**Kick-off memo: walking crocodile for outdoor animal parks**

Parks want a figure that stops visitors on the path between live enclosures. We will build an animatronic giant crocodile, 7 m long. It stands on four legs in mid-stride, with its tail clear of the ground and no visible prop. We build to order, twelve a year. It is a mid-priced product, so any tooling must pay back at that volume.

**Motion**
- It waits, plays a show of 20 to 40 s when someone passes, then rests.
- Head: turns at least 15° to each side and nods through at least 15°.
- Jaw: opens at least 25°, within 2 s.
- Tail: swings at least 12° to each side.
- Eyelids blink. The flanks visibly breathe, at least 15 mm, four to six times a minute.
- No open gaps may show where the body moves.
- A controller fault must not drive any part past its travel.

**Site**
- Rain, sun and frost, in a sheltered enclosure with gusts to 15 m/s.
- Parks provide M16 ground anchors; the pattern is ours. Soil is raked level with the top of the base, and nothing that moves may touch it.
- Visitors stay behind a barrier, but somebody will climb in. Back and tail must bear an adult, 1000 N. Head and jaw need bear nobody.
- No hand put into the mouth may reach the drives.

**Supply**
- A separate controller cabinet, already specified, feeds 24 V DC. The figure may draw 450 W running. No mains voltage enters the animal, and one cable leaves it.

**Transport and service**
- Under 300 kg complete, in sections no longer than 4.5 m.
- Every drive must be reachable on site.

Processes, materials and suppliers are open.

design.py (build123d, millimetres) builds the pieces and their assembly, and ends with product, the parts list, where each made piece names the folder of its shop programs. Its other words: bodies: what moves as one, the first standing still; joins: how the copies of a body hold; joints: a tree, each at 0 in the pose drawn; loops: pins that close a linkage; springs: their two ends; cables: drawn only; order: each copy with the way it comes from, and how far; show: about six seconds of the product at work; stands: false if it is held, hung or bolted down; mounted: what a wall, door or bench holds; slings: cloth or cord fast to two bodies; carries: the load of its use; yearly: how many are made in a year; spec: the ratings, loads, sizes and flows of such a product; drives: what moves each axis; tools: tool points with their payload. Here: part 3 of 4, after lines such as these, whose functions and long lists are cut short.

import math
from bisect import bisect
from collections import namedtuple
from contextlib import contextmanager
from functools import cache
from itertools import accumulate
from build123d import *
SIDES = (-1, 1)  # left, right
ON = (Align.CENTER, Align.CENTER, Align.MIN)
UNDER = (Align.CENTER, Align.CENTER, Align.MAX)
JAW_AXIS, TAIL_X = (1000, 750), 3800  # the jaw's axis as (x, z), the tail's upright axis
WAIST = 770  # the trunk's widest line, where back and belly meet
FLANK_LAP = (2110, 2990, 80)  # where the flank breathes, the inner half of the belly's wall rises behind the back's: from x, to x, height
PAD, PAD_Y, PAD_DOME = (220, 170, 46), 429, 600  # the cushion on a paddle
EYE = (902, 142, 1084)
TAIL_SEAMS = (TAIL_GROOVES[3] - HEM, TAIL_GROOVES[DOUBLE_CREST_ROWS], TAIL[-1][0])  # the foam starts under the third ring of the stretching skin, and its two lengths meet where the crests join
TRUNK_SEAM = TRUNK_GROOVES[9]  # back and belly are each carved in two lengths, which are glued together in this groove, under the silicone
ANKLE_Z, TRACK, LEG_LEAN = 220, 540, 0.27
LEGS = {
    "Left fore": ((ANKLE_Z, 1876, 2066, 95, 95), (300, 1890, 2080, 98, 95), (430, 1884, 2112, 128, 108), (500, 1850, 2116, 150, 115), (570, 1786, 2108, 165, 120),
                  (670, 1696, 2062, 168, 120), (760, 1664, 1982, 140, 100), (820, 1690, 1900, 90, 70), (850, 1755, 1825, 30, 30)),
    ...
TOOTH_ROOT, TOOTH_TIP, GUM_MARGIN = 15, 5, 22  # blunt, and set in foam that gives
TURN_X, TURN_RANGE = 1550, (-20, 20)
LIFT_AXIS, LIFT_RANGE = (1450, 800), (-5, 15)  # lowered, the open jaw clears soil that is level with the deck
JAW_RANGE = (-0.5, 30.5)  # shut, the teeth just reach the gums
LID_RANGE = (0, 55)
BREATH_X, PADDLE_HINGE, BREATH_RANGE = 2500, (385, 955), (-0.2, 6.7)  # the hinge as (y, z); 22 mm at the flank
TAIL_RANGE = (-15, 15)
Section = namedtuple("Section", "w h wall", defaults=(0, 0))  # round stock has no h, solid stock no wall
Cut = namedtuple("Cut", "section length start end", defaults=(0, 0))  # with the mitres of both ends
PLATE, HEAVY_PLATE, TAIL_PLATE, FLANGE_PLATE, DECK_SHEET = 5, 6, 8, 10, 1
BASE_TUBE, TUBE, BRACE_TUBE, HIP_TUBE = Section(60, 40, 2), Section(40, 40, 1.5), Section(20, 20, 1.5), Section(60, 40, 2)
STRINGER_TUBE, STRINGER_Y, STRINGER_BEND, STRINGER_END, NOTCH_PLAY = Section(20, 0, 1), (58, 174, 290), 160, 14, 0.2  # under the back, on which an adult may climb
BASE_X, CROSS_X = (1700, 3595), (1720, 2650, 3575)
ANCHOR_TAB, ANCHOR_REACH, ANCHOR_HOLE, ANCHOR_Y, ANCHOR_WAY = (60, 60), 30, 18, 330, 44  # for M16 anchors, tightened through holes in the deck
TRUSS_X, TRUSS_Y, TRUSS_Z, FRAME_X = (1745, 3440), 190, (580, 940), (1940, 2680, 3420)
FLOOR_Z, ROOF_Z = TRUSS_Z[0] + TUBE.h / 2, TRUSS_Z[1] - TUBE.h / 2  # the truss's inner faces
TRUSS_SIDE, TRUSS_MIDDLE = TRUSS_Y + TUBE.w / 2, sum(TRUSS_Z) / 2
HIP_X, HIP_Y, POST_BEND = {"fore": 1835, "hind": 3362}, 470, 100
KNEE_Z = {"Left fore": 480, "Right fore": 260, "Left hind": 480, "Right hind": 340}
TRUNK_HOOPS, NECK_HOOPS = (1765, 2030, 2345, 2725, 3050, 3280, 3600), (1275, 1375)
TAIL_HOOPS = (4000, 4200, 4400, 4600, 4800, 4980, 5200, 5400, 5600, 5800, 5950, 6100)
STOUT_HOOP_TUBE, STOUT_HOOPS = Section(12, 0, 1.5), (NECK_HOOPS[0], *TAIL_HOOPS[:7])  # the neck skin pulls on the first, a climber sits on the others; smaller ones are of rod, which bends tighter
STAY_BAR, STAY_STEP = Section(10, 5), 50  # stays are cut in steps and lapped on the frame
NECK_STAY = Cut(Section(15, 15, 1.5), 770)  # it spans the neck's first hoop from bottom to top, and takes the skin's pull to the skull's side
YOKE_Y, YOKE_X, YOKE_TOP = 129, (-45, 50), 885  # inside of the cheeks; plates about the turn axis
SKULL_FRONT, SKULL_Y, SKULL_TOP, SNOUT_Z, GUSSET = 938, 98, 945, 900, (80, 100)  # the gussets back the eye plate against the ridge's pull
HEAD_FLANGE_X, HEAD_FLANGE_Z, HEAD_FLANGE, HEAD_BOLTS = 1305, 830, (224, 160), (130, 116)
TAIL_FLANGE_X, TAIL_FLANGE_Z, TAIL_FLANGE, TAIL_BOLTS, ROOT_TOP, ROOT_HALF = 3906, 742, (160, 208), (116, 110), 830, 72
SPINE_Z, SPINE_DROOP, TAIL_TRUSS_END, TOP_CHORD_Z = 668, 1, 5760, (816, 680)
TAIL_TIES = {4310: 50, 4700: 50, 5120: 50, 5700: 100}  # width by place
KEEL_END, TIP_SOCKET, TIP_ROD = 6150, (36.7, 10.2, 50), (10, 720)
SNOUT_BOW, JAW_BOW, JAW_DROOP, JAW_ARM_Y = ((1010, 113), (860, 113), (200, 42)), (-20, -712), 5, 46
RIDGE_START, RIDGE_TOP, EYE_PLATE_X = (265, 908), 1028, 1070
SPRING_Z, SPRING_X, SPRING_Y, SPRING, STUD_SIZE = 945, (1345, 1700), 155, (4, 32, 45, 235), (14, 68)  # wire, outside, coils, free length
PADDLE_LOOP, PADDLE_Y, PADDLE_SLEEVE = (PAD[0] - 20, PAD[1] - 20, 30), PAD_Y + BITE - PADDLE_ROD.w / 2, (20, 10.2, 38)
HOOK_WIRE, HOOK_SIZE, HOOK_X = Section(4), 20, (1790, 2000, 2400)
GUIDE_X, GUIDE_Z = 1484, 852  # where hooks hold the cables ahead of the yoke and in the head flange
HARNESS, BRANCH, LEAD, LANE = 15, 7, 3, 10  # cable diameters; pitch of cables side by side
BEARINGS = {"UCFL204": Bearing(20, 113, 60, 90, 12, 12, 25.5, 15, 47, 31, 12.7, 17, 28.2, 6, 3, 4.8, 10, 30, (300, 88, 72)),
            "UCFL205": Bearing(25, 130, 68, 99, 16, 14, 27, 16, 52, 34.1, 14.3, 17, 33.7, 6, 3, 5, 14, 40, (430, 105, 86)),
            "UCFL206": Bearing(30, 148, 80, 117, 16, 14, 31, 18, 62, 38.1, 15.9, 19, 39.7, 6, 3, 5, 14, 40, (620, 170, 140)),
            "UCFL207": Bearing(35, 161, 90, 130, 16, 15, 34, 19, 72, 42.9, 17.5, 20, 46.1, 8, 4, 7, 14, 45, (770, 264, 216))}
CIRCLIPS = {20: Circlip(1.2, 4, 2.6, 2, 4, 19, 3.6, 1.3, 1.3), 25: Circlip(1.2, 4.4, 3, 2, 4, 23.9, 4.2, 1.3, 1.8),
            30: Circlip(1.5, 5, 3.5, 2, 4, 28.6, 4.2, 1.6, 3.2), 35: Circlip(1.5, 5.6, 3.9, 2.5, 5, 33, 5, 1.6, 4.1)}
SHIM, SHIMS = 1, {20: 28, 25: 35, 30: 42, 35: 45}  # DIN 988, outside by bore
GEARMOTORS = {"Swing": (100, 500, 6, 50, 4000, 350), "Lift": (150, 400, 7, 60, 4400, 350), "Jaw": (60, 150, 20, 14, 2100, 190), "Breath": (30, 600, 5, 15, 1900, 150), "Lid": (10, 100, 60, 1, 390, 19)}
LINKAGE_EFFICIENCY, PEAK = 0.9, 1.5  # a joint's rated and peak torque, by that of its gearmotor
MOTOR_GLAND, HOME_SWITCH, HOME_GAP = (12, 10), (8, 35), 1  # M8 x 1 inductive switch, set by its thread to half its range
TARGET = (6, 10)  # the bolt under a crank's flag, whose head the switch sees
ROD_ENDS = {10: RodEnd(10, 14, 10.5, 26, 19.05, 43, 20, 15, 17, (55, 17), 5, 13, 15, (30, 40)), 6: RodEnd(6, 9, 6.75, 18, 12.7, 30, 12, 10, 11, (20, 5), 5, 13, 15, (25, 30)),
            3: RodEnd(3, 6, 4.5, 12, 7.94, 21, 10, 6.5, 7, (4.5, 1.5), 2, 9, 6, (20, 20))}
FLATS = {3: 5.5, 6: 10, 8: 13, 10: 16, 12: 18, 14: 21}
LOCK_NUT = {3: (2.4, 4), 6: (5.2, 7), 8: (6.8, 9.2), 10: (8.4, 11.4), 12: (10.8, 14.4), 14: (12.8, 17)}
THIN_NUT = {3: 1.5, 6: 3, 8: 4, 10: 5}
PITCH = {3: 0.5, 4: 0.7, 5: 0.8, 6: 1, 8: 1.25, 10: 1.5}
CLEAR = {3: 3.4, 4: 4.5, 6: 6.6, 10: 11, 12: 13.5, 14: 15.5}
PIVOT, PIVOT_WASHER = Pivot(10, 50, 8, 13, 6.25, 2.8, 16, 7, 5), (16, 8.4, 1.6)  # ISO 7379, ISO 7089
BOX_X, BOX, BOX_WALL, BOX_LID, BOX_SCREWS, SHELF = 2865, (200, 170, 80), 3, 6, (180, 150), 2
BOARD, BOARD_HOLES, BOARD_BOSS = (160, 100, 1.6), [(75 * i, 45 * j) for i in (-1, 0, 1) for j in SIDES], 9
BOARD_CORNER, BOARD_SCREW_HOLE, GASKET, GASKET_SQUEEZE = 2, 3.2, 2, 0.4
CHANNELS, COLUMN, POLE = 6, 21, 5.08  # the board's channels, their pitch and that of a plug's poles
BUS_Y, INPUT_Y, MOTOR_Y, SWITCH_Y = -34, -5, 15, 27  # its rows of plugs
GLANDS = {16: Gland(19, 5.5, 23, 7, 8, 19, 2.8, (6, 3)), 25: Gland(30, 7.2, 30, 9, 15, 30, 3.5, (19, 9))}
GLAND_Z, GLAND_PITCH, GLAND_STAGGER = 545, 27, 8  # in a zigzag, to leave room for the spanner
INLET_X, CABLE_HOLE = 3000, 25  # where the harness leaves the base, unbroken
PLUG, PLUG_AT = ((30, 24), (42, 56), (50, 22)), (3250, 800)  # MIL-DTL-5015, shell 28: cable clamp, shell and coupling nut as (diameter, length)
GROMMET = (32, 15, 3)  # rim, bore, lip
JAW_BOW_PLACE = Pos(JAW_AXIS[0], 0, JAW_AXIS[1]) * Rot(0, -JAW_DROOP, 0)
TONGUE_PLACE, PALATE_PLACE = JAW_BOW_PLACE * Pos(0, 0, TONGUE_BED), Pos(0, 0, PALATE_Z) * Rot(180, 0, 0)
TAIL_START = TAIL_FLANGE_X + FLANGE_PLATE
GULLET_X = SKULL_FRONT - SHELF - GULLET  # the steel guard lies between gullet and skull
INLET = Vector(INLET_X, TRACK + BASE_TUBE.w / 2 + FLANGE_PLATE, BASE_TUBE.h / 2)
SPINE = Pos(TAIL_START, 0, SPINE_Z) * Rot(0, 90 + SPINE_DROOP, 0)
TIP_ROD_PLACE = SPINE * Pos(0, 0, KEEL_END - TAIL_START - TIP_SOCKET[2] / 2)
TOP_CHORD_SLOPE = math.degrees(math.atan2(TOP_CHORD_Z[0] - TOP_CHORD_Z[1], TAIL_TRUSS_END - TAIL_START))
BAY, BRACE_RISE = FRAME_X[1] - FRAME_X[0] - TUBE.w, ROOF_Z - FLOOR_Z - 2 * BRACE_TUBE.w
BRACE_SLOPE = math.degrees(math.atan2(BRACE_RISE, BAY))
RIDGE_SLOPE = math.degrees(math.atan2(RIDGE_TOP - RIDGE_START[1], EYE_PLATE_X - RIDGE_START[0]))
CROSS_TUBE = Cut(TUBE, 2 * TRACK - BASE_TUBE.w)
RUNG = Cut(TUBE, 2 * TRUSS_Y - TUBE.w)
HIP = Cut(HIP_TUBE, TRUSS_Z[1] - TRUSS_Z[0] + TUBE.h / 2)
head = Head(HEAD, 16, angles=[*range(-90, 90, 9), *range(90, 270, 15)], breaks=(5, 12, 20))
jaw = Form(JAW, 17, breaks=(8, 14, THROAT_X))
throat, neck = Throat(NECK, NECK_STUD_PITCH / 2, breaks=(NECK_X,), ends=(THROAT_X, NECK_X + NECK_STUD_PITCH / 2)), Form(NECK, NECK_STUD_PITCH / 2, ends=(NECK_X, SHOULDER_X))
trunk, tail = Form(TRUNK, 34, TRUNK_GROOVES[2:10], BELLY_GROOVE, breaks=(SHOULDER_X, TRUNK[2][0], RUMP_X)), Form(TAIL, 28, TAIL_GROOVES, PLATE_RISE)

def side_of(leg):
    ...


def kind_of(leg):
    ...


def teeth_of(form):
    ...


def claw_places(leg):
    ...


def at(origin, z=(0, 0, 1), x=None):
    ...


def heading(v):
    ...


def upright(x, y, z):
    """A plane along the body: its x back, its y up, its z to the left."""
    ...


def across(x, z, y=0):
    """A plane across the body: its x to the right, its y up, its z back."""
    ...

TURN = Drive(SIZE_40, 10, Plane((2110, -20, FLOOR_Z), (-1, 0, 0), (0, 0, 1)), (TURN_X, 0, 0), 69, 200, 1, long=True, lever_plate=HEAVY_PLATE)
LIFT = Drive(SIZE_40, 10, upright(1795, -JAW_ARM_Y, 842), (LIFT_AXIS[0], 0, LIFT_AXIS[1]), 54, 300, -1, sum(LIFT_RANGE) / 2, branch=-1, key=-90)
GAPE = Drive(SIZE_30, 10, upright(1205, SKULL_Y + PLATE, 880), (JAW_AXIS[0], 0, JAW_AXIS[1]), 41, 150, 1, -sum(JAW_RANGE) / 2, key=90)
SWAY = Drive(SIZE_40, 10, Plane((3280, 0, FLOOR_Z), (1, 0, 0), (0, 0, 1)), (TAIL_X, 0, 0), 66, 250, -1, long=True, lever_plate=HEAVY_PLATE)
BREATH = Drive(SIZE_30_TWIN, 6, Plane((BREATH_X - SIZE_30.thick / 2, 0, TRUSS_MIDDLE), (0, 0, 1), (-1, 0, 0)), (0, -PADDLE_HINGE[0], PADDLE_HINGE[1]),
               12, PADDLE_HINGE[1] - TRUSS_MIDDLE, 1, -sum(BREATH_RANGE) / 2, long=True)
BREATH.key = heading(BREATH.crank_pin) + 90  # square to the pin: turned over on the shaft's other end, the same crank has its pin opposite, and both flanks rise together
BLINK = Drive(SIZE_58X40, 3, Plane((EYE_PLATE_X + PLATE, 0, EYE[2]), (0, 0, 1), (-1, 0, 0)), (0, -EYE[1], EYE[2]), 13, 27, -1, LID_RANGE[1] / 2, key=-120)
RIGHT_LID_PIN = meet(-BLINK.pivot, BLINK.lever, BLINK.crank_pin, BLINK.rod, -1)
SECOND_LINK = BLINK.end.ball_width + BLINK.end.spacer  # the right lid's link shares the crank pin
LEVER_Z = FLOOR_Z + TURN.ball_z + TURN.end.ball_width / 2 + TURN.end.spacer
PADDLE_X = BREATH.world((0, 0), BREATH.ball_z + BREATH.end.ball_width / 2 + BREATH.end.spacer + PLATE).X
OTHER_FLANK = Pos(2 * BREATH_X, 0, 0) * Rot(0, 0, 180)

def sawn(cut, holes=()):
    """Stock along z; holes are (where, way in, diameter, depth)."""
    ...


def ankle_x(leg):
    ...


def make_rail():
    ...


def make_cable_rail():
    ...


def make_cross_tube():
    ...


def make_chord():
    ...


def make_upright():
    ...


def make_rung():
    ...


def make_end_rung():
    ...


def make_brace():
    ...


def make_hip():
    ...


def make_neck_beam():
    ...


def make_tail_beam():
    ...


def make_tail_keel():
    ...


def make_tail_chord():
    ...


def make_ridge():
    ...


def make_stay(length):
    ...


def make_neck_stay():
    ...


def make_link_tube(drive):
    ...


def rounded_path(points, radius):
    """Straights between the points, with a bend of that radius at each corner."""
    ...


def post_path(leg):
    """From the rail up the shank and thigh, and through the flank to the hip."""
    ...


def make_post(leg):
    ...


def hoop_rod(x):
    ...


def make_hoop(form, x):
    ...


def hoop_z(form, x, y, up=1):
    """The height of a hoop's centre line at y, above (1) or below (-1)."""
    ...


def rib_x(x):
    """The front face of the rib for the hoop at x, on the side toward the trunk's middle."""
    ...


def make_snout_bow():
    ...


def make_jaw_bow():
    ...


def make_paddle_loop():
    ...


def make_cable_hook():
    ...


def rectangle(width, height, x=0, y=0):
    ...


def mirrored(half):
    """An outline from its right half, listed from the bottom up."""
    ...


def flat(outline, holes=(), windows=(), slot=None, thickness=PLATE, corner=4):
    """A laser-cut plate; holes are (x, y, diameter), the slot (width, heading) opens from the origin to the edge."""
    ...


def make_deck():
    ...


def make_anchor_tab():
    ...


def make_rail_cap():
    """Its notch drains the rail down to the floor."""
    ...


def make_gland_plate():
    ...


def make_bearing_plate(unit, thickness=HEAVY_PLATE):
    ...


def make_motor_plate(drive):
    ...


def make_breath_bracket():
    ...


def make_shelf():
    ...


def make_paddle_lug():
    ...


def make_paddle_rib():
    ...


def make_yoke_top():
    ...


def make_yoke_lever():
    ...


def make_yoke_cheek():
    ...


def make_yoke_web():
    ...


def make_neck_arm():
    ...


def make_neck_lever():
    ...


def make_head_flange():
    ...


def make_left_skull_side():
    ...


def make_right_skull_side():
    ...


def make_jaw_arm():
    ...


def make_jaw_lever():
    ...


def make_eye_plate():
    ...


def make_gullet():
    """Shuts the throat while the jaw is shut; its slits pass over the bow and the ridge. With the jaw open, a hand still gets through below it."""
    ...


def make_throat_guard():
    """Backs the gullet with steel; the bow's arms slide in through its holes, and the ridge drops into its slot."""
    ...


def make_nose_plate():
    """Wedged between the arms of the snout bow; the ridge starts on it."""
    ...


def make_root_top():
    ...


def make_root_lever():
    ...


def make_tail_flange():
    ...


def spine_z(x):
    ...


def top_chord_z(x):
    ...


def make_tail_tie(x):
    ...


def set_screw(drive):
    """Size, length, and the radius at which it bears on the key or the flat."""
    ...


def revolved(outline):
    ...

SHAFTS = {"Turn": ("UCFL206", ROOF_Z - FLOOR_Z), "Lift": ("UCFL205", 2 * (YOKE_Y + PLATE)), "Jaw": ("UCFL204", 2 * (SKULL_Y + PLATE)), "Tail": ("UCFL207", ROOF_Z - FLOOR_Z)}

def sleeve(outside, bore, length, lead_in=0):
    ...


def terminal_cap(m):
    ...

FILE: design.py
def make_nut(d, thin=False):
    with BuildPart() as nut:
        with BuildSketch():
            RegularPolygon(FLATS[d] / 2, 6, major_radius=False)
        extrude(amount=THIN_NUT[d] if thin else LOCK_NUT[d][0])
        if not thin:
            Cylinder(0.47 * FLATS[d], LOCK_NUT[d][1], align=ON)
        Hole(d / 2)
    return nut.part


def make_tip_rod():
    return sawn(Cut(Section(TIP_ROD[0]), TIP_ROD[1]))


SPRING_FITTED = SPRING_X[1] - SPRING_X[0] - STUD_SIZE[0]


def make_balance_spring():
    return sleeve(SPRING[1], SPRING[1] - 2 * SPRING[0], SPRING_FITTED)


def gland_spots():
    """Thread, place and outward way in the box, whose back lies on z = 0."""
    z = FLOOR_Z - GLAND_Z
    return ([(16, (-BOX[0] / 2, k * GLAND_PITCH, z + GLAND_STAGGER * SIDES[k % 2]), (-1, 0, 0)) for k in range(-2, 3)]
            + [(d, (BOX[0] / 2, k * GLAND_PITCH, z), (1, 0, 0)) for d, k in ((16, 1.5), (25, -1.5))])


def make_junction_box():
    with BuildPart() as box:
        Box(*BOX, align=ON)
        fillet(box.edges().filter_by(Axis.Z), 8)
        offset(amount=-BOX_WALL, openings=box.faces().sort_by(Axis.Z)[-1])
        with GridLocations(*BOX_SCREWS, 2, 2):
            Cylinder(8, BOX[2], align=ON)
            Hole(2)
        with Locations(*BOARD_HOLES):
            Cylinder(4, BOARD_BOSS, align=ON)
            with Locations((0, 0, BOARD_BOSS)):
                Hole(1.5, BOARD_BOSS - 1.5)
        for d, where, way in gland_spots():
            with Locations(at(where, way)):
                Cylinder(d / 2 + 0.1, 3 * BOX_WALL, mode=Mode.SUBTRACT)
    return box.part


def make_box_lid():
    return flat(rectangle(*BOX[:2]), [(x, y, CLEAR[4]) for x, y in rectangle(*BOX_SCREWS)], thickness=BOX_LID, corner=8)


def make_box_gasket():
    (x, y), (u, v) = (size / 2 - 2 * BOX_WALL for size in BOX[:2]), (size / 2 - 14 for size in BOX_SCREWS)
    return flat(rectangle(*BOX[:2]), [(*spot, CLEAR[4]) for spot in rectangle(*BOX_SCREWS)], [mirrored([(u, -y), (x, -v), (x, v), (u, y)])], thickness=GASKET, corner=8)


def make_grommet():
    rim, bore, lip, neck_r, wall = GROMMET[0] / 2, GROMMET[1] / 2, GROMMET[2], CABLE_HOLE / 2, HIP_TUBE.wall
    return revolved([(bore, -lip), (rim, -lip), (rim, 0), (neck_r, 0), (neck_r, wall), (rim - 1, wall), (neck_r, wall + lip), (bore, wall + lip)])


def column_x(k):
    """Column 0 of the board is the supply, 1 to 6 are the channels."""
    return (k - CHANNELS / 2) * COLUMN


def make_board():
    return flat(rectangle(*BOARD[:2]), [(x, y, BOARD_SCREW_HOLE) for x, y in BOARD_HOLES], thickness=BOARD[2], corner=BOARD_CORNER)


def make_gland(d):
    g = GLANDS[d]
    with BuildPart() as gland:
        with BuildSketch():
            RegularPolygon(g.flats / 2, 6, major_radius=False)
        extrude(amount=g.hexagon)
        Cylinder(g.flats / 2 - 0.2, g.height, align=ON)
        Cylinder(d / 2, g.thread, align=UNDER)
        Hole(g.bore / 2)
    return gland.part


def make_gland_nut(d):
    with BuildPart() as nut:
        with BuildSketch():
            RegularPolygon(GLANDS[d].nut_flats / 2, 6, major_radius=False)
        extrude(amount=GLANDS[d].nut)
        Hole(d / 2)
    return nut.part


def make_plug():
    """From its cable clamp on z = 0 to the coupling nut."""
    ends, shell = [0, *accumulate(length for _, length in PLUG)], PLUG[1][0]
    with BuildPart() as plug:
        for (d, length), z in zip(PLUG, ends):
            with Locations((0, 0, z)):
                Cylinder(d / 2, length, align=ON)
        with Locations((0, 0, ends[-1])):
            Hole(shell / 2 - 2, 14)
            with Locations((shell / 2 - 2, 0)):
                Box(4, 3, 14, align=UNDER, mode=Mode.SUBTRACT)  # the keyway
    return plug.part


# ================================================================ where each copy sits, what holds it, and when it goes in
PLACES, BODIES, JOINS, JOINTS, LOOPS, DRIVES, SPRINGS, BENCH = {}, {"trunk": []}, [], [], [], [], [], [[]]
UP, DOWN, FRONT, REAR, LEFT, RIGHT = (Vector(v) for v in ((0, 0, 1), (0, 0, -1), (-1, 0, 0), (1, 0, 0), (0, -1, 0), (0, 1, 0)))


def put(piece, place, body="trunk", **joins):
    """One more copy; joins name the copies that it is welded, glued or snapped to."""
    PLACES.setdefault(piece, []).append(place.location if isinstance(place, Plane) else place)
    name = f"{piece}-{len(PLACES[piece])}"
    BODIES.setdefault(body, []).append(name)
    JOINS.extend([name, other, how] for how, others in joins.items() for other in others)
    return name


def step(names, way, travel=120):
    """way is the side that they come from, or a list of moves from their place outward."""
    move = {"path": way} if isinstance(way, list) else {"from": way, "travel": travel}
    BENCH[-1].append({"put": list(names)} | (move if BENCH[-1] else {}))


def fit(piece, place, way, travel=120, body="trunk", **joins):
    name = put(piece, place, body, **joins)
    step([name], way, travel)
    return name


@contextmanager
def aside(name, way, travel=120):
    """What is built on the bench and then goes in as one."""
    BENCH.append([])
    yield
    steps = BENCH.pop()
    BENCH[-1].append({"group": name, "steps": steps})
    step(["@" + name], way, travel)


def hinge(name, parent, body, point, axis, limits=None):
    JOINTS.append({"name": name, "type": "hinge", "on": parent, "moves": body, "at": point, "axis": axis} | ({"range": limits} if limits else {}))


def bolted(places, d, length, grip, body="trunk", nut_way=None):
    """Bolts whose heads bear at the places, with lock nuts behind the grip."""
    way = Plane(places[0]).z_dir
    nuts = [put(f"Lock nut M{d}", place * Pos(0, 0, -grip) * Rot(180, 0, 0), body) for place in places]
    if nut_way:
        step(nuts, nut_way, 60)
    step([put(f"Bolt M{d}x{length}", place, body) for place in places], way, length + 2)
    if not nut_way:
        step(nuts, -way, length - grip + 1)


def hoop(form, label, x, carriers, body, way, travel=0, ribs=()):
    """A hoop on stays; carriers are (copy, y of its face, z that the stay must pass, 1 up or -1 down)."""
    ring = fit(f"{label} hoop {x}", Pos(x, 0, 0), way, travel, body, weld=ribs)
    for carrier, face, z, up in carriers:
        y = face + math.copysign(STAY_BAR.w / 2, face)
        end = hoop_z(form, x, y, up) + 2 * up
        length = STAY_STEP * math.ceil(abs(end - z) / STAY_STEP)
        fit(f"Stay {length}", at((x + (STAY_BAR.h + hoop_rod(x).w) / 2, y, end), UP * -up, RIGHT), RIGHT * math.copysign(1, face), 30, body, weld=[ring, carrier])
    return ring


def lay_base():
    """For transport the anchor tabs are bolted to timber bearers, between which the forks go in."""
    rails = {side: put(piece, across(BASE_X[0], BASE_TUBE.h / 2, side * TRACK)) for side, piece in zip(SIDES, ("Rail", "Cable rail"))}
    step(rails.values(), UP)
    tubes = [fit("Cross tube", upright(x, CROSS_TUBE.length / 2, BASE_TUBE.h / 2), UP, weld=rails.values()) for x in CROSS_X]
    for x, way, tube in zip(BASE_X, (FRONT, REAR), tubes[::2]):
        for side in SIDES:
            fit("Rail cap", at((x, side * TRACK, BASE_TUBE.h / 2), way, UP.cross(way)), way, weld=[rails[side]])
            fit("Anchor tab", at(Vector(x, side * ANCHOR_Y, 0) - way * TUBE.w, UP, -way), UP, weld=[tube])
    fit("Gland plate", upright(*INLET), RIGHT, weld=[rails[1]])
    return rails, fit("Deck", Pos(sum(BASE_X) / 2, 0, BASE_TUBE.h), UP, weld=[*rails.values(), *tubes])


def lay_truss():
    chords = {(side, z): put("Chord", across(TRUSS_X[0], z, side * TRUSS_Y)) for z in TRUSS_Z for side in SIDES}
    step(chords.values(), UP)
    low = [chords[side, TRUSS_Z[0]] for side in SIDES]
    rungs = {(x, z): fit("Rung" if x == FRAME_X[1] else "End rung", upright(x, RUNG.length / 2, z), UP, weld=[chords[side, z] for side in SIDES]) for z in TRUSS_Z for x in FRAME_X}
    for label, drive in (("Turn", TURN), ("Tail", SWAY)):
        fit(f"{label} motor plate", at((drive.plane.origin.X, 0, FLOOR_Z), UP, drive.plane.x_dir), LEFT, 450, weld=low)
    fit("Shelf", Pos(BOX_X, 0, FLOOR_Z), LEFT, 450, weld=low)
    hips = {}
    for side in SIDES:
        flank_chords = [chords[side, z] for z in TRUSS_Z]
        posts = [fit("Upright", Pos(x, side * TRUSS_Y, FLOOR_Z), RIGHT * side, weld=flank_chords) for x in FRAME_X]
        for turn, end in ((180, posts[0]), (0, posts[2])):
            fit("Brace", Pos(FRAME_X[1], side * TRUSS_Y, TRUSS_MIDDLE - BRACE_RISE / 2) * Rot(0, 0, turn) * Pos(TUBE.w / 2, 0, 0) * Rot(0, 90 - BRACE_SLOPE, 0), RIGHT * side, weld=[posts[1], end])
        for kind, x in HIP_X.items():
            hips[side, kind] = fit("Hip", Pos(x, side * (TRUSS_SIDE + HIP_TUBE.h / 2), TRUSS_MIDDLE - HIP.length / 2), RIGHT * side, weld=flank_chords)
        for x in (PADDLE_X + PLATE / 2 + end * (PADDLE_SLEEVE[2] + 1 + PLATE) / 2 - PLATE / 2 for end in SIDES):
            fit("Paddle lug", (OTHER_FLANK if side > 0 else Pos()) * across(x, PADDLE_HINGE[1], -PADDLE_HINGE[0]).location, RIGHT * side, weld=flank_chords[1:])
    for label, axis_x, frame_x, out, thickness in (("Neck", TURN_X, FRAME_X[0], FRONT, HEAVY_PLATE), ("Tail", TAIL_X, FRAME_X[2], REAR, TAIL_PLATE)):
        for z, plate_z in zip(TRUSS_Z, (FLOOR_Z, ROOF_Z - thickness)):
            beam = fit(f"{label} beam", at(Vector(frame_x, 0, z) + out * TUBE.w / 2, out, UP), out, weld=[rungs[frame_x, z]])
            fit(f"{label} bearing plate", at((axis_x, 0, plate_z), UP, UP.cross(out)), out, weld=[beam])
    fit("Breath bracket", across(BREATH.plane.origin.X - PLATE, TRUSS_MIDDLE), DOWN, 300, weld=low)
    for side, chord in zip(SIDES, low):
        for x in HOOK_X:
            fit("Cable hook", at((x, side * (TRUSS_Y - (TUBE.w + HOOK_WIRE.w) / 2), TRUSS_Z[0] - TUBE.h / 2), FRONT * side, LEFT * side), DOWN, weld=[chord])
    return chords, hips


def lay_cage(chords):
    """Ribs stand on the truss and stringers drop into their notches; each hoop is hung over the stringers, against its rib, and stayed below."""
    ribs = {x: fit(f"Back rib {x}", across(rib_x(x), 0), UP, weld=[chords[side, TRUSS_Z[1]] for side in SIDES] if x < TRUSS_X[1] else ["Tail beam-2"]) for x in TRUNK_HOOPS}
    for y in STRINGER_Y:
        for side in SIDES:
            fit(f"Stringer {y}", Pos(0, side * y, 0), UP, weld=ribs.values())
    corners = [(chords[side, TRUSS_Z[0]], side * TRUSS_SIDE, TRUSS_Z[0], -1) for side in SIDES]
    beam = [("Tail beam-1", side * TUBE.w / 2, TRUSS_Z[0], -1) for side in SIDES]
    return {x: hoop(trunk, "Trunk", x, corners if x < TRUSS_X[1] else beam, "trunk", [UP * 20, FRONT * (x - 1450) if x < BREATH_X else REAR * (3900 - x)], ribs=[ribs[x]])
            for x in sorted(TRUNK_HOOPS, key=lambda x: abs(x - BREATH_X))}


def lay_frame():
    """Base, posts, truss and hoops: one weldment, painted afterwards."""
    rails, deck = lay_base()
    with aside("truss", UP, 700):
        chords, hips = lay_truss()
        hoops = lay_cage(chords)
    posts = {leg: fit(f"{leg} post", Pos(ankle_x(leg), side_of(leg) * TRACK, 0), RIGHT * side_of(leg), 400, weld=[rails[side_of(leg)], hips[side_of(leg), leg.split()[1]]]) for leg in LEGS}
    return deck, posts, hoops


def lay_bearings(joint, shaft, centre, parent, body, grip, nut_way=None):
    """Two flange units slide onto the journals between shims, which are changed to suit the weldment, and a circlip follows."""
    unit, between = SHAFTS[joint]
    b = BEARINGS[unit]
    for turn in (0, 180):
        place = centre * Rot(0, turn, 0) * Pos(0, 0, between / 2)
        ring, out = place * Pos(0, 0, b.middle - b.short), Plane(place).z_dir
        fit(f"Shim {b.bore}", ring * Pos(0, 0, -SHIM), out, 60, body)
        step([put(f"{unit} housing", place, parent), put(f"{unit} outer ring", place * Pos(0, 0, b.middle), parent), put(f"{unit} inner ring", ring, body)], out, 60)
        fit(f"Shim {b.bore}", ring * Pos(0, 0, b.ring), out, 20, body)
        fit(f"Circlip {b.bore}", ring * Pos(0, 0, b.ring + SHIM + 0.05), out, 20, body, snap=[shaft])
        bolted([place * Pos(side * b.bolts / 2, 0, b.flange) for side in SIDES], b.bolt, b.bolt_length, b.flange + grip, parent, nut_way)


def lay_crank(label, drive, face, key):
    body, keyed = f"{label} crank".lower(), face * Rot(0, 0, key)
    seat, out = keyed * Pos(0, 0, drive.end.crank_z), Plane(face).z_dir
    way = [UP * 60, FRONT * 120, LEFT * 700] if drive is SWAY else out
    if drive.target:
        with aside(body, way, drive.end.crank_thick + 1):
            fit(f"{label} crank", seat, out, body=body)
            fit("Bolt M{}x{}".format(*TARGET), face * Pos(drive.switch, 0, drive.end.crank_z) * Rot(180, 0, 0), -out, 20, body)
    else:
        fit(f"{label} crank", seat, way, drive.end.crank_thick + 1, body)
    d, length, r = set_screw(drive)
    fit(f"Set screw M{d}x{length}", keyed * at((r + length, 0, drive.end.crank_z + drive.end.crank_thick / 2), REAR), Plane(keyed).x_dir, 15, body)


def lay_motor(label, drive, parent, piece, joint, path=None):
    """Gearmotor, home switch and crank. The joint is rated in mid-stroke, where the linkage gives least torque and most speed."""
    m, out, body = drive.motor, drive.plane.z_dir, f"{label} crank".lower()
    parts = [put(f"{piece} gearmotor", drive.face, parent), put(f"{piece} gearmotor shaft", drive.face * Rot(0, 0, drive.key), body)]
    step(parts, path or -out, 40)
    step([put("Screw M6x16" if m.screw == 6 else "Button screw M4x10", drive.face * Pos(x, y, PLATE), parent) for x, y in m.holes], out, 17)
    fit("Home switch", drive.face * Pos(drive.switch, 0, drive.switch_z), -out, 40, parent)
    fit("Switch nut", drive.face * Pos(drive.switch, 0, 0) * Rot(180, 0, 30), -out, 40, parent)
    lay_crank(label, drive, drive.face, drive.key)
    hinge(body, parent, body, drive.plane.origin, out)
    (rpm, torque), ratio = GEARMOTORS[piece][2:4], drive.lever / drive.crank
    DRIVES.append({"joint": joint, "by": parts, "rated": round(LINKAGE_EFFICIENCY * torque * ratio, 1), "peak": round(PEAK * torque * ratio, 1), "speed": round(6 * rpm / ratio, 1)})


def lay_link(label, drive, body, way=None, name=None, face=None, pin=None, level=0, pinned=True, crank_pin=None):
    """The rod from the crank to the lever on body; it slides in from that side, or lengthwise, between its spacers."""
    e, face, pin, crank, link = drive.end, face or drive.face, pin or drive.lever_pin, f"{label} crank".lower(), f"{name or label} link".lower()
    out, half, crank_pin = Plane(face).z_dir, e.ball_width / 2, crank_pin or drive.crank_pin
    near = face * Pos(crank_pin) * Pos(0, 0, drive.ball_z + level) * Rot(0, 0, heading(pin - crank_pin))
    far = near * Pos(drive.rod, 0, 0) * Rot(0, 0, 180)
    with aside(link, way or Plane(near).x_dir, 3 * e.eye + (0 if way else drive.rod)):
        fit(f"{label} rod", near * at(((drive.rod + drive.stud) / 2, 0, 0), REAR), UP, body=link)
        if drive.tube:
            fit(f"{label} link tube", near * at(((drive.rod - drive.tube) / 2, 0, 0), REAR), Plane(near).x_dir, drive.stud, link)
        for end, holder in ((near, crank), (far, body)):
            if drive.tube:
                fit(f"Jam nut M{e.d}", end * at(((drive.rod - drive.tube) / 2 - THIN_NUT[e.d], 0, 0), REAR, RIGHT), -Plane(end).x_dir, 40, link)
            fit(f"Jam nut M{e.d}", end * at((e.reach, 0, 0), REAR, RIGHT), -Plane(end).x_dir, 30, link)
            step([put(f"Rod end M{e.d}", end, link), put(f"Rod end ball M{e.d}", end, holder)], -Plane(end).x_dir, 30)
    fit(f"Spacer M{e.d}", near * Pos(0, 0, -half - e.spacer), Plane(near).y_dir, e.eye, crank)
    fit(f"Spacer M{e.d}", far * Pos(0, 0, half), -Plane(far).x_dir, e.eye, body)
    if pinned:
        fit(f"Screw M{e.d}x{e.screws[0]}", near * Pos(0, 0, half), out, e.screws[0] + 1, crank)
    fit(f"Lock nut M{e.d}", far * Pos(0, 0, -half) * Rot(180, 0, 30), -Plane(far).x_dir, e.eye, body)
    screw_way = [out * (e.screws[1] + 1), DOWN * 150, RIGHT * far.position.Y] if drive is BREATH else out
    fit(f"Screw M{e.d}x{e.screws[1]}", far * Pos(0, 0, half + e.spacer + drive.lever_plate), screw_way, e.screws[1] + 1, body)
    hinge(link, crank, link, near.position, out)  # both ends are balls, which also take up what is out of line
    LOOPS.append({"between": [link, body], "at": far.position, "axis": out})


def lay_neck():
    lift_x, lift_z = LIFT_AXIS
    turn_axis, lift_axis = Pos(TURN_X, 0, TRUSS_MIDDLE) * Rot(0, 0, -90), at((lift_x, 0, lift_z), LEFT, UP)
    with aside("yoke", FRONT, 500):
        turn_shaft = fit("Turn shaft", turn_axis, UP, body="yoke")
        decks = [fit(piece, Pos(TURN_X, 0, z), way, body="yoke", weld=[turn_shaft]) for piece, z, way in (("Yoke lever", LEVER_Z, DOWN), ("Yoke top", YOKE_TOP, UP))]
        fit("Yoke web", upright(TURN_X, LIFT.plane.origin.Y, 0), REAR, body="yoke", weld=decks)
        cheeks = [fit("Yoke cheek", upright(lift_x, y, lift_z), RIGHT * side, body="yoke", weld=decks) for side, y in zip(SIDES, (-YOKE_Y, YOKE_Y + PLATE))]
        anchors = [fit("Spring stud", at((SPRING_X[1], side * SKULL_Y, SPRING_Z), RIGHT * side), RIGHT * side, body="yoke", weld=[cheek]) for side, cheek in zip(SIDES, cheeks)]
        fit("Cable hook", at((TURN_X + YOKE_X[0], 1.2 * HOOK_SIZE, LEVER_Z + TURN.lever_plate + HOOK_WIRE.w / 2), UP, LEFT) * Pos(0, -HOOK_SIZE / 2, 0), FRONT, body="yoke", weld=decks[:1])
        lay_motor("Lift", LIFT, "yoke", "Lift", "neck lift")
    lay_bearings("Turn", turn_shaft, turn_axis, "trunk", "yoke", HEAVY_PLATE, FRONT)
    lay_motor("Turn", TURN, "trunk", "Swing", "neck turn", [DOWN * 130, LEFT * 700])
    lay_link("Turn", TURN, "yoke")
    with aside("neck", [FRONT * 55, UP * 45, FRONT * 400]):
        lift_shaft = fit("Lift shaft", lift_axis, UP, body="head")
        arms = [fit(piece, upright(lift_x, y, lift_z), RIGHT * side, body="head", weld=[lift_shaft]) for piece, side, y in (("Neck lever", -1, -SKULL_Y), ("Neck arm", 1, SKULL_Y + PLATE))]
        flange = fit("Head flange", across(HEAD_FLANGE_X, HEAD_FLANGE_Z), FRONT, body="head", weld=arms)
        fit("Cable hook", across(HEAD_FLANGE_X + PLATE + HOOK_WIRE.w / 2, GUIDE_Z + 1.2 * HOOK_SIZE, -1.2 * HOOK_SIZE), UP, body="head", weld=[flange])
        horns = [fit("Spring stud", at((SPRING_X[0], side * SKULL_Y, SPRING_Z), RIGHT * side), RIGHT * side, body="head", weld=[arm]) for side, arm in zip(SIDES, arms)]
        hoop(neck, "Neck", NECK_HOOPS[1], [(arm, side * (SKULL_Y + PLATE), z, up) for side, arm in zip(SIDES, arms) for z, up in ((890, 1), (770, -1))], "head", FRONT, 200)
    lay_bearings("Lift", lift_shaft, lift_axis, "yoke", "head", PLATE, REAR)
    lay_link("Lift", LIFT, "head", FRONT)
    for side, anchor, horn in zip(SIDES, anchors, horns):
        ends = [(x + end * STUD_SIZE[0] / 2, side * SPRING_Y, SPRING_Z) for x, end in zip(SPRING_X, (1, -1))]
        spring = fit("Balance spring", at(ends[0], REAR), RIGHT * side, 60, "yoke")
        SPRINGS.append({"copy": spring, "from": ["head", ends[0]], "to": ["yoke", ends[1]]})


def lay_head():
    jaw_x, jaw_z = JAW_AXIS
    jaw_axis = upright(jaw_x, 0, jaw_z).location
    with aside("head", FRONT, 300):
        flange = fit("Head flange", across(HEAD_FLANGE_X - PLATE, HEAD_FLANGE_Z), UP, body="head")
        sides = [fit(piece, upright(jaw_x, y, jaw_z), FRONT, body="head", weld=[flange]) for piece, y in (("Left skull side", -SKULL_Y), ("Right skull side", SKULL_Y + PLATE))]
        guard = fit("Throat guard", across(SKULL_FRONT - SHELF, 0), FRONT, body="head", weld=sides)
        snout = fit("Snout bow", Pos(0, 0, SNOUT_Z), FRONT, body="head", weld=sides)
        brow = fit("Eye plate", across(EYE_PLATE_X, EYE[2]), UP, body="head", weld=sides)
        nose = fit("Nose plate", across(RIDGE_START[0] - PLATE, SNOUT_Z), [REAR * 200, UP * 100], body="head", weld=[snout])
        fit("Ridge", Pos(RIDGE_START[0], 0, RIDGE_START[1]) * Rot(0, 90 - RIDGE_SLOPE, 0), UP, 200, "head", weld=[nose, brow])
        pins = [fit("Eye pin", at((EYE_PLATE_X + 10, side * EYE[1], EYE[2]), FRONT), FRONT, body="head", weld=[brow]) for side in SIDES]
        collar = hoop(neck, "Neck", NECK_HOOPS[0], [], "head", REAR, 100)
        stay_x, stay_y = NECK_HOOPS[0] + (STOUT_HOOP_TUBE.w + NECK_STAY.section.h) / 2, SKULL_Y + PLATE + NECK_STAY.section.w / 2
        stay_z = (sum(hoop_z(neck, NECK_HOOPS[0], stay_y, up) for up in (1, -1)) - NECK_STAY.length) / 2
        for side, plate_name in zip(SIDES, sides):
            fit("Neck stay", at((stay_x, side * stay_y, stay_z), UP, RIGHT), RIGHT * side, 30, "head", weld=[collar, plate_name])
        fit("Gullet", across(GULLET_X, 0), DOWN, 260, "head", glue=[guard])
        with aside("jaw", DOWN, 220):
            shaft = fit("Jaw shaft", jaw_axis, UP, body="jaw")
            arms = [fit(piece, JAW_BOW_PLACE * upright(0, y, 0).location, RIGHT * side, body="jaw", weld=[shaft]) for piece, side, y in (("Jaw arm", -1, -JAW_ARM_Y), ("Jaw lever", 1, JAW_ARM_Y + PLATE))]
            chin = fit("Jaw bow", JAW_BOW_PLACE, FRONT, 200, "jaw", weld=arms)
        lay_bearings("Jaw", shaft, jaw_axis, "head", "jaw", PLATE, DOWN)
        lay_motor("Jaw", GAPE, "head", "Jaw", "jaw")
        lay_link("Jaw", GAPE, "jaw", DOWN)
        lay_motor("Lid", BLINK, "head", "Lid", "eyelids")
        for side, pin, label in zip(SIDES, pins, ("Left lid", "Right lid")):
            place = at((EYE[0], side * EYE[1], EYE[2]), FRONT, UP)
            step([put(label, place, label.lower()), put("Eye", place, "head", glue=[pin])], FRONT, 200)
        lay_link("Lid", BLINK, "left lid", UP, "left lid", pinned=False)
        lay_link("Lid", BLINK, "right lid", DOWN, "right lid", pin=RIGHT_LID_PIN, level=SECOND_LINK)
    bolted([at((HEAD_FLANGE_X + PLATE, y, z), REAR) for y, z in rectangle(*HEAD_BOLTS, 0, HEAD_FLANGE_Z)], 10, 25, 2 * PLATE, "head", [FRONT * 20, DOWN * 250, FRONT * 100, DOWN * 300])
    return snout, chin


PADDLES = ("left paddle", "right paddle")

def lay_breathing():
    lay_motor("Breath", BREATH, "trunk", "Breath", "breathing", [REAR * 40, DOWN * 300, LEFT * 700])
    lay_crank("Breath", BREATH, OTHER_FLANK * BREATH.face, -BREATH.key)
    crank_pins = BREATH.crank_pin, BREATH.crank_pin.rotate(Axis.Z, -2 * BREATH.key)
    for side, turn, body, crank_pin in zip(SIDES, (Pos(), OTHER_FLANK), PADDLES, crank_pins):
        middle = turn * across(PADDLE_X + PLATE / 2, PADDLE_HINGE[1], -PADDLE_HINGE[0]).location
        with aside(body, RIGHT * side, 200):
            hub = fit("Paddle sleeve", middle * Pos(0, 0, -PADDLE_SLEEVE[2] / 2), UP, body=body)
            rib = fit("Paddle rib", middle * Pos(0, 0, -PLATE / 2), FRONT, body=body, weld=[hub])
            fit("Paddle loop", upright(BREATH_X, side * PADDLE_Y, WAIST), RIGHT * side, body=body, weld=[rib])
        shoulder, out = middle * Pos(0, 0, (PADDLE_SLEEVE[2] + 1) / 2 + PLATE - PIVOT.length), Plane(middle).z_dir
        fit("Pivot screw", shoulder, out, PIVOT.length + PIVOT.tip)  # greased; its nut is tight on the shoulder and leaves the lugs free
        fit("Pivot washer", shoulder * Pos(0, 0, -PIVOT_WASHER[2]), -out, PIVOT.tip)
        fit(f"Lock nut M{PIVOT.thread}", shoulder * Pos(0, 0, -PIVOT_WASHER[2]) * Rot(180, 0, 0), -out, PIVOT.tip)
        lay_link("Breath", BREATH, body, UP, body, turn * BREATH.face, crank_pin=crank_pin)


def lay_tail():
    axis = Pos(TAIL_X, 0, TRUSS_MIDDLE) * Rot(0, 0, 90)
    with aside("tail root", REAR, 300):
        shaft = fit("Tail shaft", axis, UP, body="tail")
        decks = [fit(piece, Pos(TAIL_X, 0, z), way, 160, "tail", weld=[shaft]) for piece, z, way in (("Root lever", LEVER_Z, DOWN), ("Root top", ROOT_TOP, UP))]
        fit("Tail flange", across(TAIL_FLANGE_X - FLANGE_PLATE, TAIL_FLANGE_Z), REAR, body="tail", weld=decks)
    lay_bearings("Tail", shaft, axis, "trunk", "tail", TAIL_PLATE, REAR)
    lay_motor("Tail", SWAY, "trunk", "Swing", "tail swing", [DOWN * 100, FRONT * 310, DOWN * 250, LEFT * 700])
    lay_link("Tail", SWAY, "tail")
    back = Plane(SPINE).z_dir
    with aside("tail truss", REAR, 200):
        flange = fit("Tail flange", across(TAIL_FLANGE_X, TAIL_FLANGE_Z), UP, body="tail")
        keel_tube = fit("Tail keel", SPINE, REAR, body="tail", weld=[flange])
        chord = fit("Tail chord", Pos(TAIL_START, 0, TOP_CHORD_Z[0]) * Rot(0, 90 + TOP_CHORD_SLOPE, 0), UP, body="tail", weld=[flange])
        for x in TAIL_TIES:
            for side, y in zip(SIDES, (-TUBE.w / 2, TUBE.w / 2 + SHELF)):
                fit(f"Tail tie {x}", upright(x, y, (spine_z(x) + top_chord_z(x)) / 2), RIGHT * side, body="tail", weld=[keel_tube, chord])
        socket = fit("Tip socket", TIP_ROD_PLACE, back, body="tail", weld=[keel_tube])
        hoops = {x: hoop(tail, "Tail", x, [(chord, TUBE.w / 2, top_chord_z(x), 1) if x < TAIL_TRUSS_END else (keel_tube, TUBE.w / 2, spine_z(x), 1), (keel_tube, -TUBE.w / 2, spine_z(x), -1)],
                         "tail", back, KEEL_END + 80 - x) for x in TAIL_HOOPS}
    bolted([at((TAIL_START, y, z), REAR) for y, z in rectangle(*TAIL_BOLTS, 0, TAIL_FLANGE_Z)], 12, 40, 2 * FLANGE_PLATE, "tail")
    tip = fit("Tip rod", TIP_ROD_PLACE, back, body="tail", glue=[socket])
    return [hoops[x] for x in TAIL_HOOPS if TAIL_SEAMS[0] < x < TAIL_SEAMS[1]], [*(hoops[x] for x in TAIL_HOOPS if x > TAIL_SEAMS[1]), tip]


BOX_PLACE = Pos(BOX_X, 0, FLOOR_Z) * Rot(180, 0, 0)
PLUG_PLACE = at((*PLUG_AT, PLUG[-1][0] / 2), REAR, UP)


def lay_electrics():
    with aside("junction box", DOWN, 150):
        fit("Junction box", BOX_PLACE, UP)
        fit("Board", BOX_PLACE * Pos(0, 0, BOARD_BOSS), DOWN)
        step([put("Screw M3x8", BOX_PLACE * Pos(x, y, BOARD_BOSS + BOARD[2])) for x, y in BOARD_HOLES], DOWN)
        for d, where, way in gland_spots():
            seat = BOX_PLACE * at(where, way, UP)
            fit(f"Gland M{d}", seat, Vector(way), 30)
            fit(f"Gland nut M{d}", seat * Pos(0, 0, -BOX_WALL - GLANDS[d].nut), -Vector(way), 10)
    step([put("Screw M4x16", BOX_PLACE * Pos(x, y, -SHELF) * Rot(180, 0, 0)) for x, y in rectangle(*BOX_SCREWS)], UP, 30)
    lid = BOX_PLACE * Pos(0, 0, BOX[2] + GASKET - GASKET_SQUEEZE)
    fit("Grommet", at((HIP_X["hind"], TRUSS_SIDE, WAIST), RIGHT), LEFT, 30)
    fit("Box gasket", BOX_PLACE * Pos(0, 0, BOX[2] - GASKET_SQUEEZE / 2), DOWN)
    fit("Box lid", lid, DOWN)
    step([put("Screw M4x16", lid * Pos(x, y, BOX_LID)) for x, y in rectangle(*BOX_SCREWS)], DOWN, 30)
    fit(f"Gland M{CABLE_HOLE}", at(INLET, RIGHT, REAR), RIGHT)
    fit("Plug", PLUG_PLACE, RIGHT)


def lay_out():
    hinge("neck turn", "trunk", "yoke", (TURN_X, 0, TRUSS_MIDDLE), UP, TURN_RANGE)
    hinge("neck lift", "yoke", "head", (LIFT_AXIS[0], 0, LIFT_AXIS[1]), RIGHT, LIFT_RANGE)
    hinge("jaw", "head", "jaw", (JAW_AXIS[0], 0, JAW_AXIS[1]), LEFT, JAW_RANGE)
    hinge("eyelids", "head", "left lid", (EYE_PLATE_X - 60, -EYE[1], EYE[2]), REAR, LID_RANGE)
    hinge("right lid", "head", "right lid", (EYE_PLATE_X - 60, EYE[1], EYE[2]), FRONT)
    hinge("breathing", "trunk", "left paddle", (PADDLE_X, -PADDLE_HINGE[0], PADDLE_HINGE[1]), FRONT, BREATH_RANGE)
    hinge("right paddle", "trunk", "right paddle", (2 * BREATH_X - PADDLE_X, *PADDLE_HINGE), REAR)
    hinge("tail swing", "trunk", "tail", (TAIL_X, 0, TRUSS_MIDDLE), UP, TAIL_RANGE)
    deck, posts, trunk_hoops = lay_frame()
    lay_neck()
    snout, chin = lay_head()
    lay_breathing()
    root_hoops, end_hoops = lay_tail()
    lay_electrics()

    # The hide goes on last: bare sponge and the cloth side of the hems with contact cement, teeth and claws with neutral-cure silicone.
    # Cloth and silicone then run on over the glued seams, and leave hatches and drains free.
    for k, side in enumerate(SIDES, 1):
        fit("Paddle pad", at((BREATH_X, side * PAD_Y, WAIST), RIGHT * side, REAR), RIGHT * side, body=PADDLES[k - 1], glue=[f"Paddle loop-{k}"])
    glued = [ring for x, ring in trunk_hoops.items() if x < TRUNK_SEAM and not FLANK_LAP[0] < x < FLANK_LAP[1]]  # the flanks lift freely off the two hoops beside the paddles
    rear_hoops = [ring for x, ring in trunk_hoops.items() if x > TRUNK_SEAM]
    belly = fit("Belly", Pos(), DOWN, 250, glue=glued)
    rear_belly = fit("Rear belly", Pos(), DOWN, 250, glue=[belly, *rear_hoops])
    back = fit("Back", Pos(), UP, 500, glue=[belly, *glued])
    rear_back = fit("Rear back", Pos(), UP, 500, glue=[back, rear_belly, *rear_hoops])
    for hatch, rim in (("Chest hatch", belly), ("Belly hatch", belly), ("Tail hatch", rear_belly)):
        fit(hatch, Pos(), DOWN, snap=[rim])
    for leg, post in posts.items():
        out, (lower, upper) = RIGHT * side_of(leg), (belly, back) if kind_of(leg) == "Fore" else (rear_belly, rear_back)
        inner = fit(f"{leg} leg inside", Pos(), -out, 60, glue=[lower])
        limb = fit(f"{leg} leg", Pos(), out, 300, glue=[post, deck, inner, lower, upper])
        for place in claw_places(leg):
            fit("Claw", place, Plane(place).z_dir, 30, glue=[limb])
    root = fit("Tail root skin", Pos(), REAR, 3100, "tail", glue=root_hoops)
    fit("Rump skin", Pos(), REAR, 3200, "tail", glue=[rear_belly, rear_back, root])  # between its hems a stretching skin slides on its hoop
    fit("Tail end skin", Pos(), REAR, 1800, "tail", glue=[root, *end_hoops])
    nape = fit("Neck skin", Pos(), FRONT, 1700, "head", glue=[belly, back, f"Neck hoop {NECK_HOOPS[0]}-1"])
    pouch = fit("Throat skin", Pos(), FRONT, 1300, "head", glue=[nape])
    gums = {}
    for form, label, body, carriers, liner, place, way in ((jaw, "Jaw", "jaw", [chin, pouch], "Tongue", TONGUE_PLACE, UP), (head, "Head", "head", [snout, nape, pouch], "Palate", PALATE_PLACE, DOWN)):
        with aside(f"lined {label.lower()}", FRONT, 1400):
            gums[form] = body, fit(f"{label} skin", Pos(), UP, body=body, glue=carriers), way
            fit(liner, place, way, body=body, glue=[gums[form][1]])
    for form, (body, skin, way) in gums.items():
        for side in SIDES:
            step([put(f"{size} tooth", spot, body, glue=[skin]) for size, spot in teeth_of(form) if side * spot.position.Y > 0], [way * TOOTH_ROOT, RIGHT * side * 200])


lay_out()


# ================================================================ cables
BRANCH_GLANDS, HARNESS_GLAND = {TURN: 2, LIFT: 0, GAPE: 3, BLINK: 4, BREATH: 1, SWAY: 5}, 6  # in the order of the channels


def cable(d, points, radius=None):
    """A cable through (body, point) corners, bent at four diameters unless a radius is given."""
    path = rounded_path([point for _, point in points], radius or 4 * d)
    through = [[points[(k + 1) // 2][0], edge @ 0, edge % 0] for k, edge in enumerate(path)] + [[points[-1][0], path[-1] @ 1, path[-1] % 1]]
    return {"d": d, "finish": "black rubber", "through": through}


def run(body, *points):
    return [(body, Vector(point)) for point in points]


def from_gland(k, lead=60):
    _, where, way = gland_spots()[k]
    return run("trunk", *((BOX_PLACE * Pos(Vector(where) + Vector(way) * t)).position for t in (-20, lead)))


def to_motor(drive, body, lead=45):
    entry = terminal_cap(drive.motor)
    return run(body, drive.world(entry, entry.Z - lead), drive.world(entry, entry.Z))


def switch_lead(drive, body):
    m, entry, tail_z = drive.motor, terminal_cap(drive.motor), drive.switch_z - HOME_SWITCH[1]
    y, z = (m.y[0] - 25 if m.worm >= 0 else m.y[1] + 25), entry.Z - 14
    if drive is BREATH:
        way = [(drive.switch, 0, tail_z - 20), (drive.switch, y, tail_z - 20), (entry.X, y, tail_z - 20), (entry.X, y, z)]
    else:
        way = [(drive.switch, 0, z)]
    return cable(LEAD, run(body, *(drive.world(p, p[2]) for p in ((drive.switch, 0, tail_z), *way, (entry.X, entry.Y, z), tuple(entry)))))


def cores():
    ends = [(HARNESS_GLAND, column_x(0) - POLE, BUS_Y)]
    for k, gland in enumerate(BRANCH_GLANDS.values(), 1):
        ends += [(HARNESS_GLAND, column_x(k), INPUT_Y), (gland, column_x(k) - POLE, MOTOR_Y), (gland, column_x(k), SWITCH_Y)]
    return [cable(LEAD, from_gland(gland)[:1] + run("trunk", (BOX_X + x, y, GLAND_Z - 15), (BOX_X + x, y, FLOOR_Z - BOARD_BOSS - BOARD[2]))) for gland, x, y in ends]


def cables():
    """The harness is one watertight cable from its plug to the box. Outside the base it is 5 m long and plugs into the controller's raised cabinet."""
    hook, hip, ankle, rail = TRUSS_Y - TUBE.w / 2 - 26, HIP_X["hind"], ankle_x("Right hind"), BASE_TUBE.h / 2
    harness = run("trunk", PLUG_PLACE.position, (INLET_X, PLUG_AT[1], rail), (INLET_X, TRACK - 17, rail), (ankle - 150, TRACK, 11), (ankle, TRACK, 11), (ankle, TRACK, KNEE_Z["Right hind"]),
                  *(Vector(ankle, TRACK, 0) + post_path("Right hind")[3] @ t for t in (0.05, 0.35, 0.65, 0.95)), (hip, 300, WAIST), (hip, 130, WAIST), (3130, 130, WAIST), (3130, 130, GLAND_Z))

    def forward(y, lane, k):
        return from_gland(k) + run("trunk", (2540, y, GLAND_Z), (HOOK_X[0] - 30, y, GLAND_Z), (1650, lane, 455)) + run("yoke", (GUIDE_X, lane, 525))

    def to_skull(lane, k):
        return forward(lane + LANE / 2 - hook, lane, k) + run("yoke", (GUIDE_X, lane, 745)) + run("head", (1400, lane, 745), (1355, lane, GUIDE_Z), (1260, lane, GUIDE_Z))

    return [
        cable(HARNESS, harness + from_gland(HARNESS_GLAND, 75)[::-1], 3 * HARNESS + 1),
        cable(BRANCH, from_gland(BRANCH_GLANDS[TURN]) + run("trunk", (2560, 0, 467)) + to_motor(TURN, "trunk")),
        cable(BRANCH, forward(hook, LANE, BRANCH_GLANDS[LIFT]) + run("yoke", (GUIDE_X, LANE, 700), (1520, 78, 790)) + to_motor(LIFT, "yoke", 37)),
        cable(BRANCH, to_skull(0, BRANCH_GLANDS[GAPE]) + run("head", (1200, 0, 810), (1200, 215, 810)) + to_motor(GAPE, "head", 36)),
        cable(BRANCH, to_skull(-LANE, BRANCH_GLANDS[BLINK]) + run("head", (1170, -LANE, 900)) + to_motor(BLINK, "head")),
        cable(BRANCH, from_gland(BRANCH_GLANDS[BREATH]) + run("trunk", (2630, 30, GLAND_Z)) + to_motor(BREATH, "trunk", 35)),
        cable(BRANCH, from_gland(BRANCH_GLANDS[SWAY], 45) + run("trunk", (3020, -40, 467)) + to_motor(SWAY, "trunk")),
        *[switch_lead(drive, body) for drive, body in ((TURN, "trunk"), (LIFT, "yoke"), (GAPE, "head"), (BLINK, "head"), (BREATH, "trunk"), (SWAY, "trunk"))],
        *cores()]


# ================================================================ parts list
STEEL, ZINC_STEEL = ("mild steel S235", "#8d939a paint"), ("mild steel S235", "zinc steel")
STRONG_STEEL, TURNED_STEEL = ("structural steel S355", "#8d939a paint"), ("free-cutting steel 11SMnPb30", "zinc steel")
STAINLESS, SPRING_STEEL, LAMINATE = ("stainless steel 304", "stainless steel"), ("spring steel", "zinc steel"), ("FR4", "green")
HIDE, MOUTH, SOFT_HIDE, LID_NYLON = ("foam", "#352b26 paint"), ("foam", "#a8786a paint"), ("fabric", "#352b26 paint"), ("PA12", "#352b26 plastic")
IVORY, HORN, AMBER = ("resin", "#e6dcc3 plastic"), ("resin", "#4a4036 plastic"), ("resin", "#7a5c1c plastic")
BARE_SPONGE, FOAM_SHEET = ("foam", "#352b26 plastic"), ("foam", "#a8786a plastic")
BOX_NAME = "junction box IP66, 200 x 170 x 86"


def thread(d, pitch, start, end, male=False):
    return {"male": male, "d": d, "pitch": pitch, "from": start, "to": end}


BOX_THREADS = ([thread(4, PITCH[4], (x, y, z), (x, y, z + 18 * way)) for x, y in rectangle(*BOX_SCREWS) for z, way in ((0, 1), (BOX[2], -1))]
               + [thread(3, PITCH[3], (x, y, BOARD_BOSS), (x, y, 1.5)) for x, y in BOARD_HOLES])


def made(folder, stuff):
    return {"folder": folder, "material": stuff[0], "finish": stuff[1]}


def plated(name):
    return {"bought": name, "finish": "zinc steel"}


def unit(name, material, finish, grams, threads=()):
    return {"bought": name, "material": material, "finish": finish, "grams": grams, "threads": list(threads)}


def bearing_entry(name, part):
    b = BEARINGS[name]
    stuff = (("cast iron", "green paint"), ("bearing steel 100Cr6 with rubber seals", "bright steel"), ("bearing steel 100Cr6", "bright steel"))[part]
    return unit(f"oval flanged bearing unit {name}, shaft {b.bore}, bolts {b.bolts} apart", *stuff, b.grams[part])


def circlip_entry(d):
    c = CIRCLIPS[d]
    return unit(f"shaft circlip DIN 471 {d} x {c.thick}, groove {c.groove} x {c.slot}", "spring steel", "blackened spring steel", c.grams) | {"flexible": True}


def shim_entry(d):
    return {"bought": f"shim ring {d} x {SHIMS[d]} x {SHIM}, steel, DIN 988", "material": "steel strip, cold rolled", "finish": "steel"}


def gland_entry(d, nut):
    g = GLANDS[d]
    if nut:
        return unit(f"hex lock nut M{d}x1.5, {g.nut_flats} across flats, {g.nut} high", "brass", "nickel", g.grams[1], [thread(d, 1.5, (0, 0, 0), (0, 0, g.nut))])
    return unit(f"cable gland M{d} x 1.5, IP68", "PA6", "black plastic", g.grams[0], [thread(d, 1.5, (0, 0, 0), (0, 0, -g.thread), True)])


def pivot_entry():
    p = PIVOT
    return unit(f"shoulder screw {p.d} x {p.length}, M{p.thread}, ISO 7379, 12.9", "alloy steel 12.9", "blackened steel", 45,
                [thread(p.thread, PITCH[p.thread], (0, 0, -p.neck_length), (0, 0, -p.tip), True)])


def motor_entry(kind, case=None):
    watts, ratio, rpm, torque, *grams = GEARMOTORS[kind]
    name = f"worm gear motor 24 V {watts} W, {ratio}:1, {rpm} rpm, {torque} N m"
    if not case:
        return unit(name, "steel", "steel", grams[1])
    return unit(name, "aluminium", "dark grey paint", grams[0], [thread(case.screw, PITCH[case.screw], (x, y, 0), (x, y, -case.depth)) for x, y in case.holes])


def rod_end_entry(d, ball):
    e, name = ROD_ENDS[d], f"female rod end M{d}, right-hand, bore {d}"
    if ball:
        return unit(name, "bearing steel", "chrome", e.grams[1])
    return unit(name, "zinc steel", "zinc steel", e.grams[0], [thread(d, PITCH[d], (e.reach, 0, 0), (e.reach - e.thread, 0, 0))])


def copies(name, piece):
    return [place * piece for place in PLACES[name]]


if __name__ == "__main__":
    assembly = Compound(children=[
        *copies("Rail", make_rail()),  # Rail
        *copies("Cable rail", make_cable_rail()),  # Cable rail
        *copies("Cross tube", make_cross_tube()),  # Cross tube
        *copies("Chord", make_chord()),  # Chord
        *copies("Upright", make_upright()),  # Upright
        *copies("Rung", make_rung()),  # Rung
        *copies("End rung", make_end_rung()),  # End rung
        *copies("Brace", make_brace()),  # Brace
        *copies("Hip", make_hip()),  # Hip
        *copies("Neck beam", make_neck_beam()),  # Neck beam
        *copies("Tail beam", make_tail_beam()),  # Tail beam
        *copies("Tail keel", make_tail_keel()),  # Tail keel
        *copies("Tail chord", make_tail_chord()),  # Tail chord
        *copies("Ridge", make_ridge()),  # Ridge
        *copies("Stay 100", make_stay(100)),  # Stay 100
        *copies("Stay 150", make_stay(150)),  # Stay 150
        *copies("Stay 200", make_stay(200)),  # Stay 200
        *copies("Stay 250", make_stay(250)),  # Stay 250
        *copies("Stay 450", make_stay(450)),  # Stay 450
        *copies("Neck stay", make_neck_stay()),  # Neck stay
        *copies("Turn link tube", make_link_tube(TURN)),  # Turn link tube
        *copies("Tail link tube", make_link_tube(SWAY)),  # Tail link tube
        *copies("Breath link tube", make_link_tube(BREATH)),  # Breath link tube
        *copies("Gullet", make_gullet()),  # Gullet
        *copies("Left fore post", make_post("Left fore")),  # Left fore post
        *copies("Right fore post", make_post("Right fore")),  # Right fore post
        *copies("Left hind post", make_post("Left hind")),  # Left hind post
        *copies("Right hind post", make_post("Right hind")),  # Right hind post
        *copies("Trunk hoop 1765", make_hoop(trunk, TRUNK_HOOPS[0])),  # Trunk hoop 1765
        *copies("Trunk hoop 2030", make_hoop(trunk, TRUNK_HOOPS[1])),  # Trunk hoop 2030
        *copies("Trunk hoop 2345", make_hoop(trunk, TRUNK_HOOPS[2])),  # Trunk hoop 2345
        *copies("Trunk hoop 2725", make_hoop(trunk, TRUNK_HOOPS[3])),  # Trunk hoop 2725
        *copies("Trunk hoop 3050", make_hoop(trunk, TRUNK_HOOPS[4])),  # Trunk hoop 3050
        *copies("Trunk hoop 3280", make_hoop(trunk, TRUNK_HOOPS[5])),  # Trunk hoop 3280
        *copies("Trunk hoop 3600", make_hoop(trunk, TRUNK_HOOPS[6])),  # Trunk hoop 3600
        *copies("Neck hoop 1275", make_hoop(neck, NECK_HOOPS[0])),  # Neck hoop 1275
        *copies("Neck hoop 1375", make_hoop(neck, NECK_HOOPS[1])),  # Neck hoop 1375
        *copies("Tail hoop 4000", make_hoop(tail, TAIL_HOOPS[0])),  # Tail hoop 4000
        *copies("Tail hoop 4200", make_hoop(tail, TAIL_HOOPS[1])),  # Tail hoop 4200
        *copies("Tail hoop 4400", make_hoop(tail, TAIL_HOOPS[2])),  # Tail hoop 4400
        *copies("Tail hoop 4600", make_hoop(tail, TAIL_HOOPS[3])),  # Tail hoop 4600
        *copies("Tail hoop 4800", make_hoop(tail, TAIL_HOOPS[4])),  # Tail hoop 4800
        *copies("Tail hoop 4980", make_hoop(tail, TAIL_HOOPS[5])),  # Tail hoop 4980
        *copies("Tail hoop 5200", make_hoop(tail, TAIL_HOOPS[6])),  # Tail hoop 5200
        *copies("Tail hoop 5400", make_hoop(tail, TAIL_HOOPS[7])),  # Tail hoop 5400
        *copies("Tail hoop 5600", make_hoop(tail, TAIL_HOOPS[8])),  # Tail hoop 5600
        *copies("Tail hoop 5800", make_hoop(tail, TAIL_HOOPS[9])),  # Tail hoop 5800
        *copies("Tail hoop 5950", make_hoop(tail, TAIL_HOOPS[10])),  # Tail hoop 5950
        *copies("Tail hoop 6100", make_hoop(tail, TAIL_HOOPS[11])),  # Tail hoop 6100
        *copies("Snout bow", make_snout_bow()),  # Snout bow
        *copies("Jaw bow", make_jaw_bow()),  # Jaw bow
        *copies("Paddle loop", make_paddle_loop()),  # Paddle loop
        *copies("Cable hook", make_cable_hook()),  # Cable hook
        *copies("Deck", make_deck()),  # Deck
        *copies("Anchor tab", make_anchor_tab()),  # Anchor tab
        *copies("Rail cap", make_rail_cap()),  # Rail cap
        *copies("Shelf", make_shelf()),  # Shelf
        *copies("Paddle lug", make_paddle_lug()),  # Paddle lug
        *copies("Paddle rib", make_paddle_rib()),  # Paddle rib
        *copies("Yoke top", make_yoke_top()),  # Yoke top
        *copies("Yoke lever", make_yoke_lever()),  # Yoke lever
        *copies("Yoke cheek", make_yoke_cheek()),  # Yoke cheek
        *copies("Neck arm", make_neck_arm()),  # Neck arm
        *copies("Neck lever", make_neck_lever()),  # Neck lever
        *copies("Head flange", make_head_flange()),  # Head flange
        *copies("Left skull side", make_left_skull_side()),  # Left skull side
        *copies("Jaw arm", make_jaw_arm()),  # Jaw arm
        *copies("Jaw lever", make_jaw_lever()),  # Jaw lever
        *copies("Nose plate", make_nose_plate()),  # Nose plate
        *copies("Throat guard", make_throat_guard()),  # Throat guard
        *copies("Root top", make_root_top()),  # Root top
        *copies("Root lever", make_root_lever()),  # Root lever
        *copies("Tail flange", make_tail_flange()),  # Tail flange
        *copies("Gland plate", make_gland_plate()),  # Gland plate
        *copies("Breath bracket", make_breath_bracket()),  # Breath bracket
        *copies("Yoke web", make_yoke_web()),  # Yoke web
        *copies("Right skull side", make_right_skull_side()),  # Right skull side
        *copies("Eye plate", make_eye_plate()),  # Eye plate
        *copies("Turn motor plate", make_motor_plate(TURN)),  # Turn motor plate
        *copies("Tail motor plate", make_motor_plate(SWAY)),  # Tail motor plate
        *copies("Neck bearing plate", make_bearing_plate("UCFL206")),  # Neck bearing plate
        *copies("Tail bearing plate", make_bearing_plate("UCFL207", TAIL_PLATE)),  # Tail bearing plate
        *copies("Tail tie 4310", make_tail_tie(4310)),  # Tail tie 4310
        *copies("Tail tie 4700", make_tail_tie(4700)),  # Tail tie 4700
        *copies("Tail tie 5120", make_tail_tie(5120)),  # Tail tie 5120
        *copies("Tail tie 5700", make_tail_tie(5700)),  # Tail tie 5700
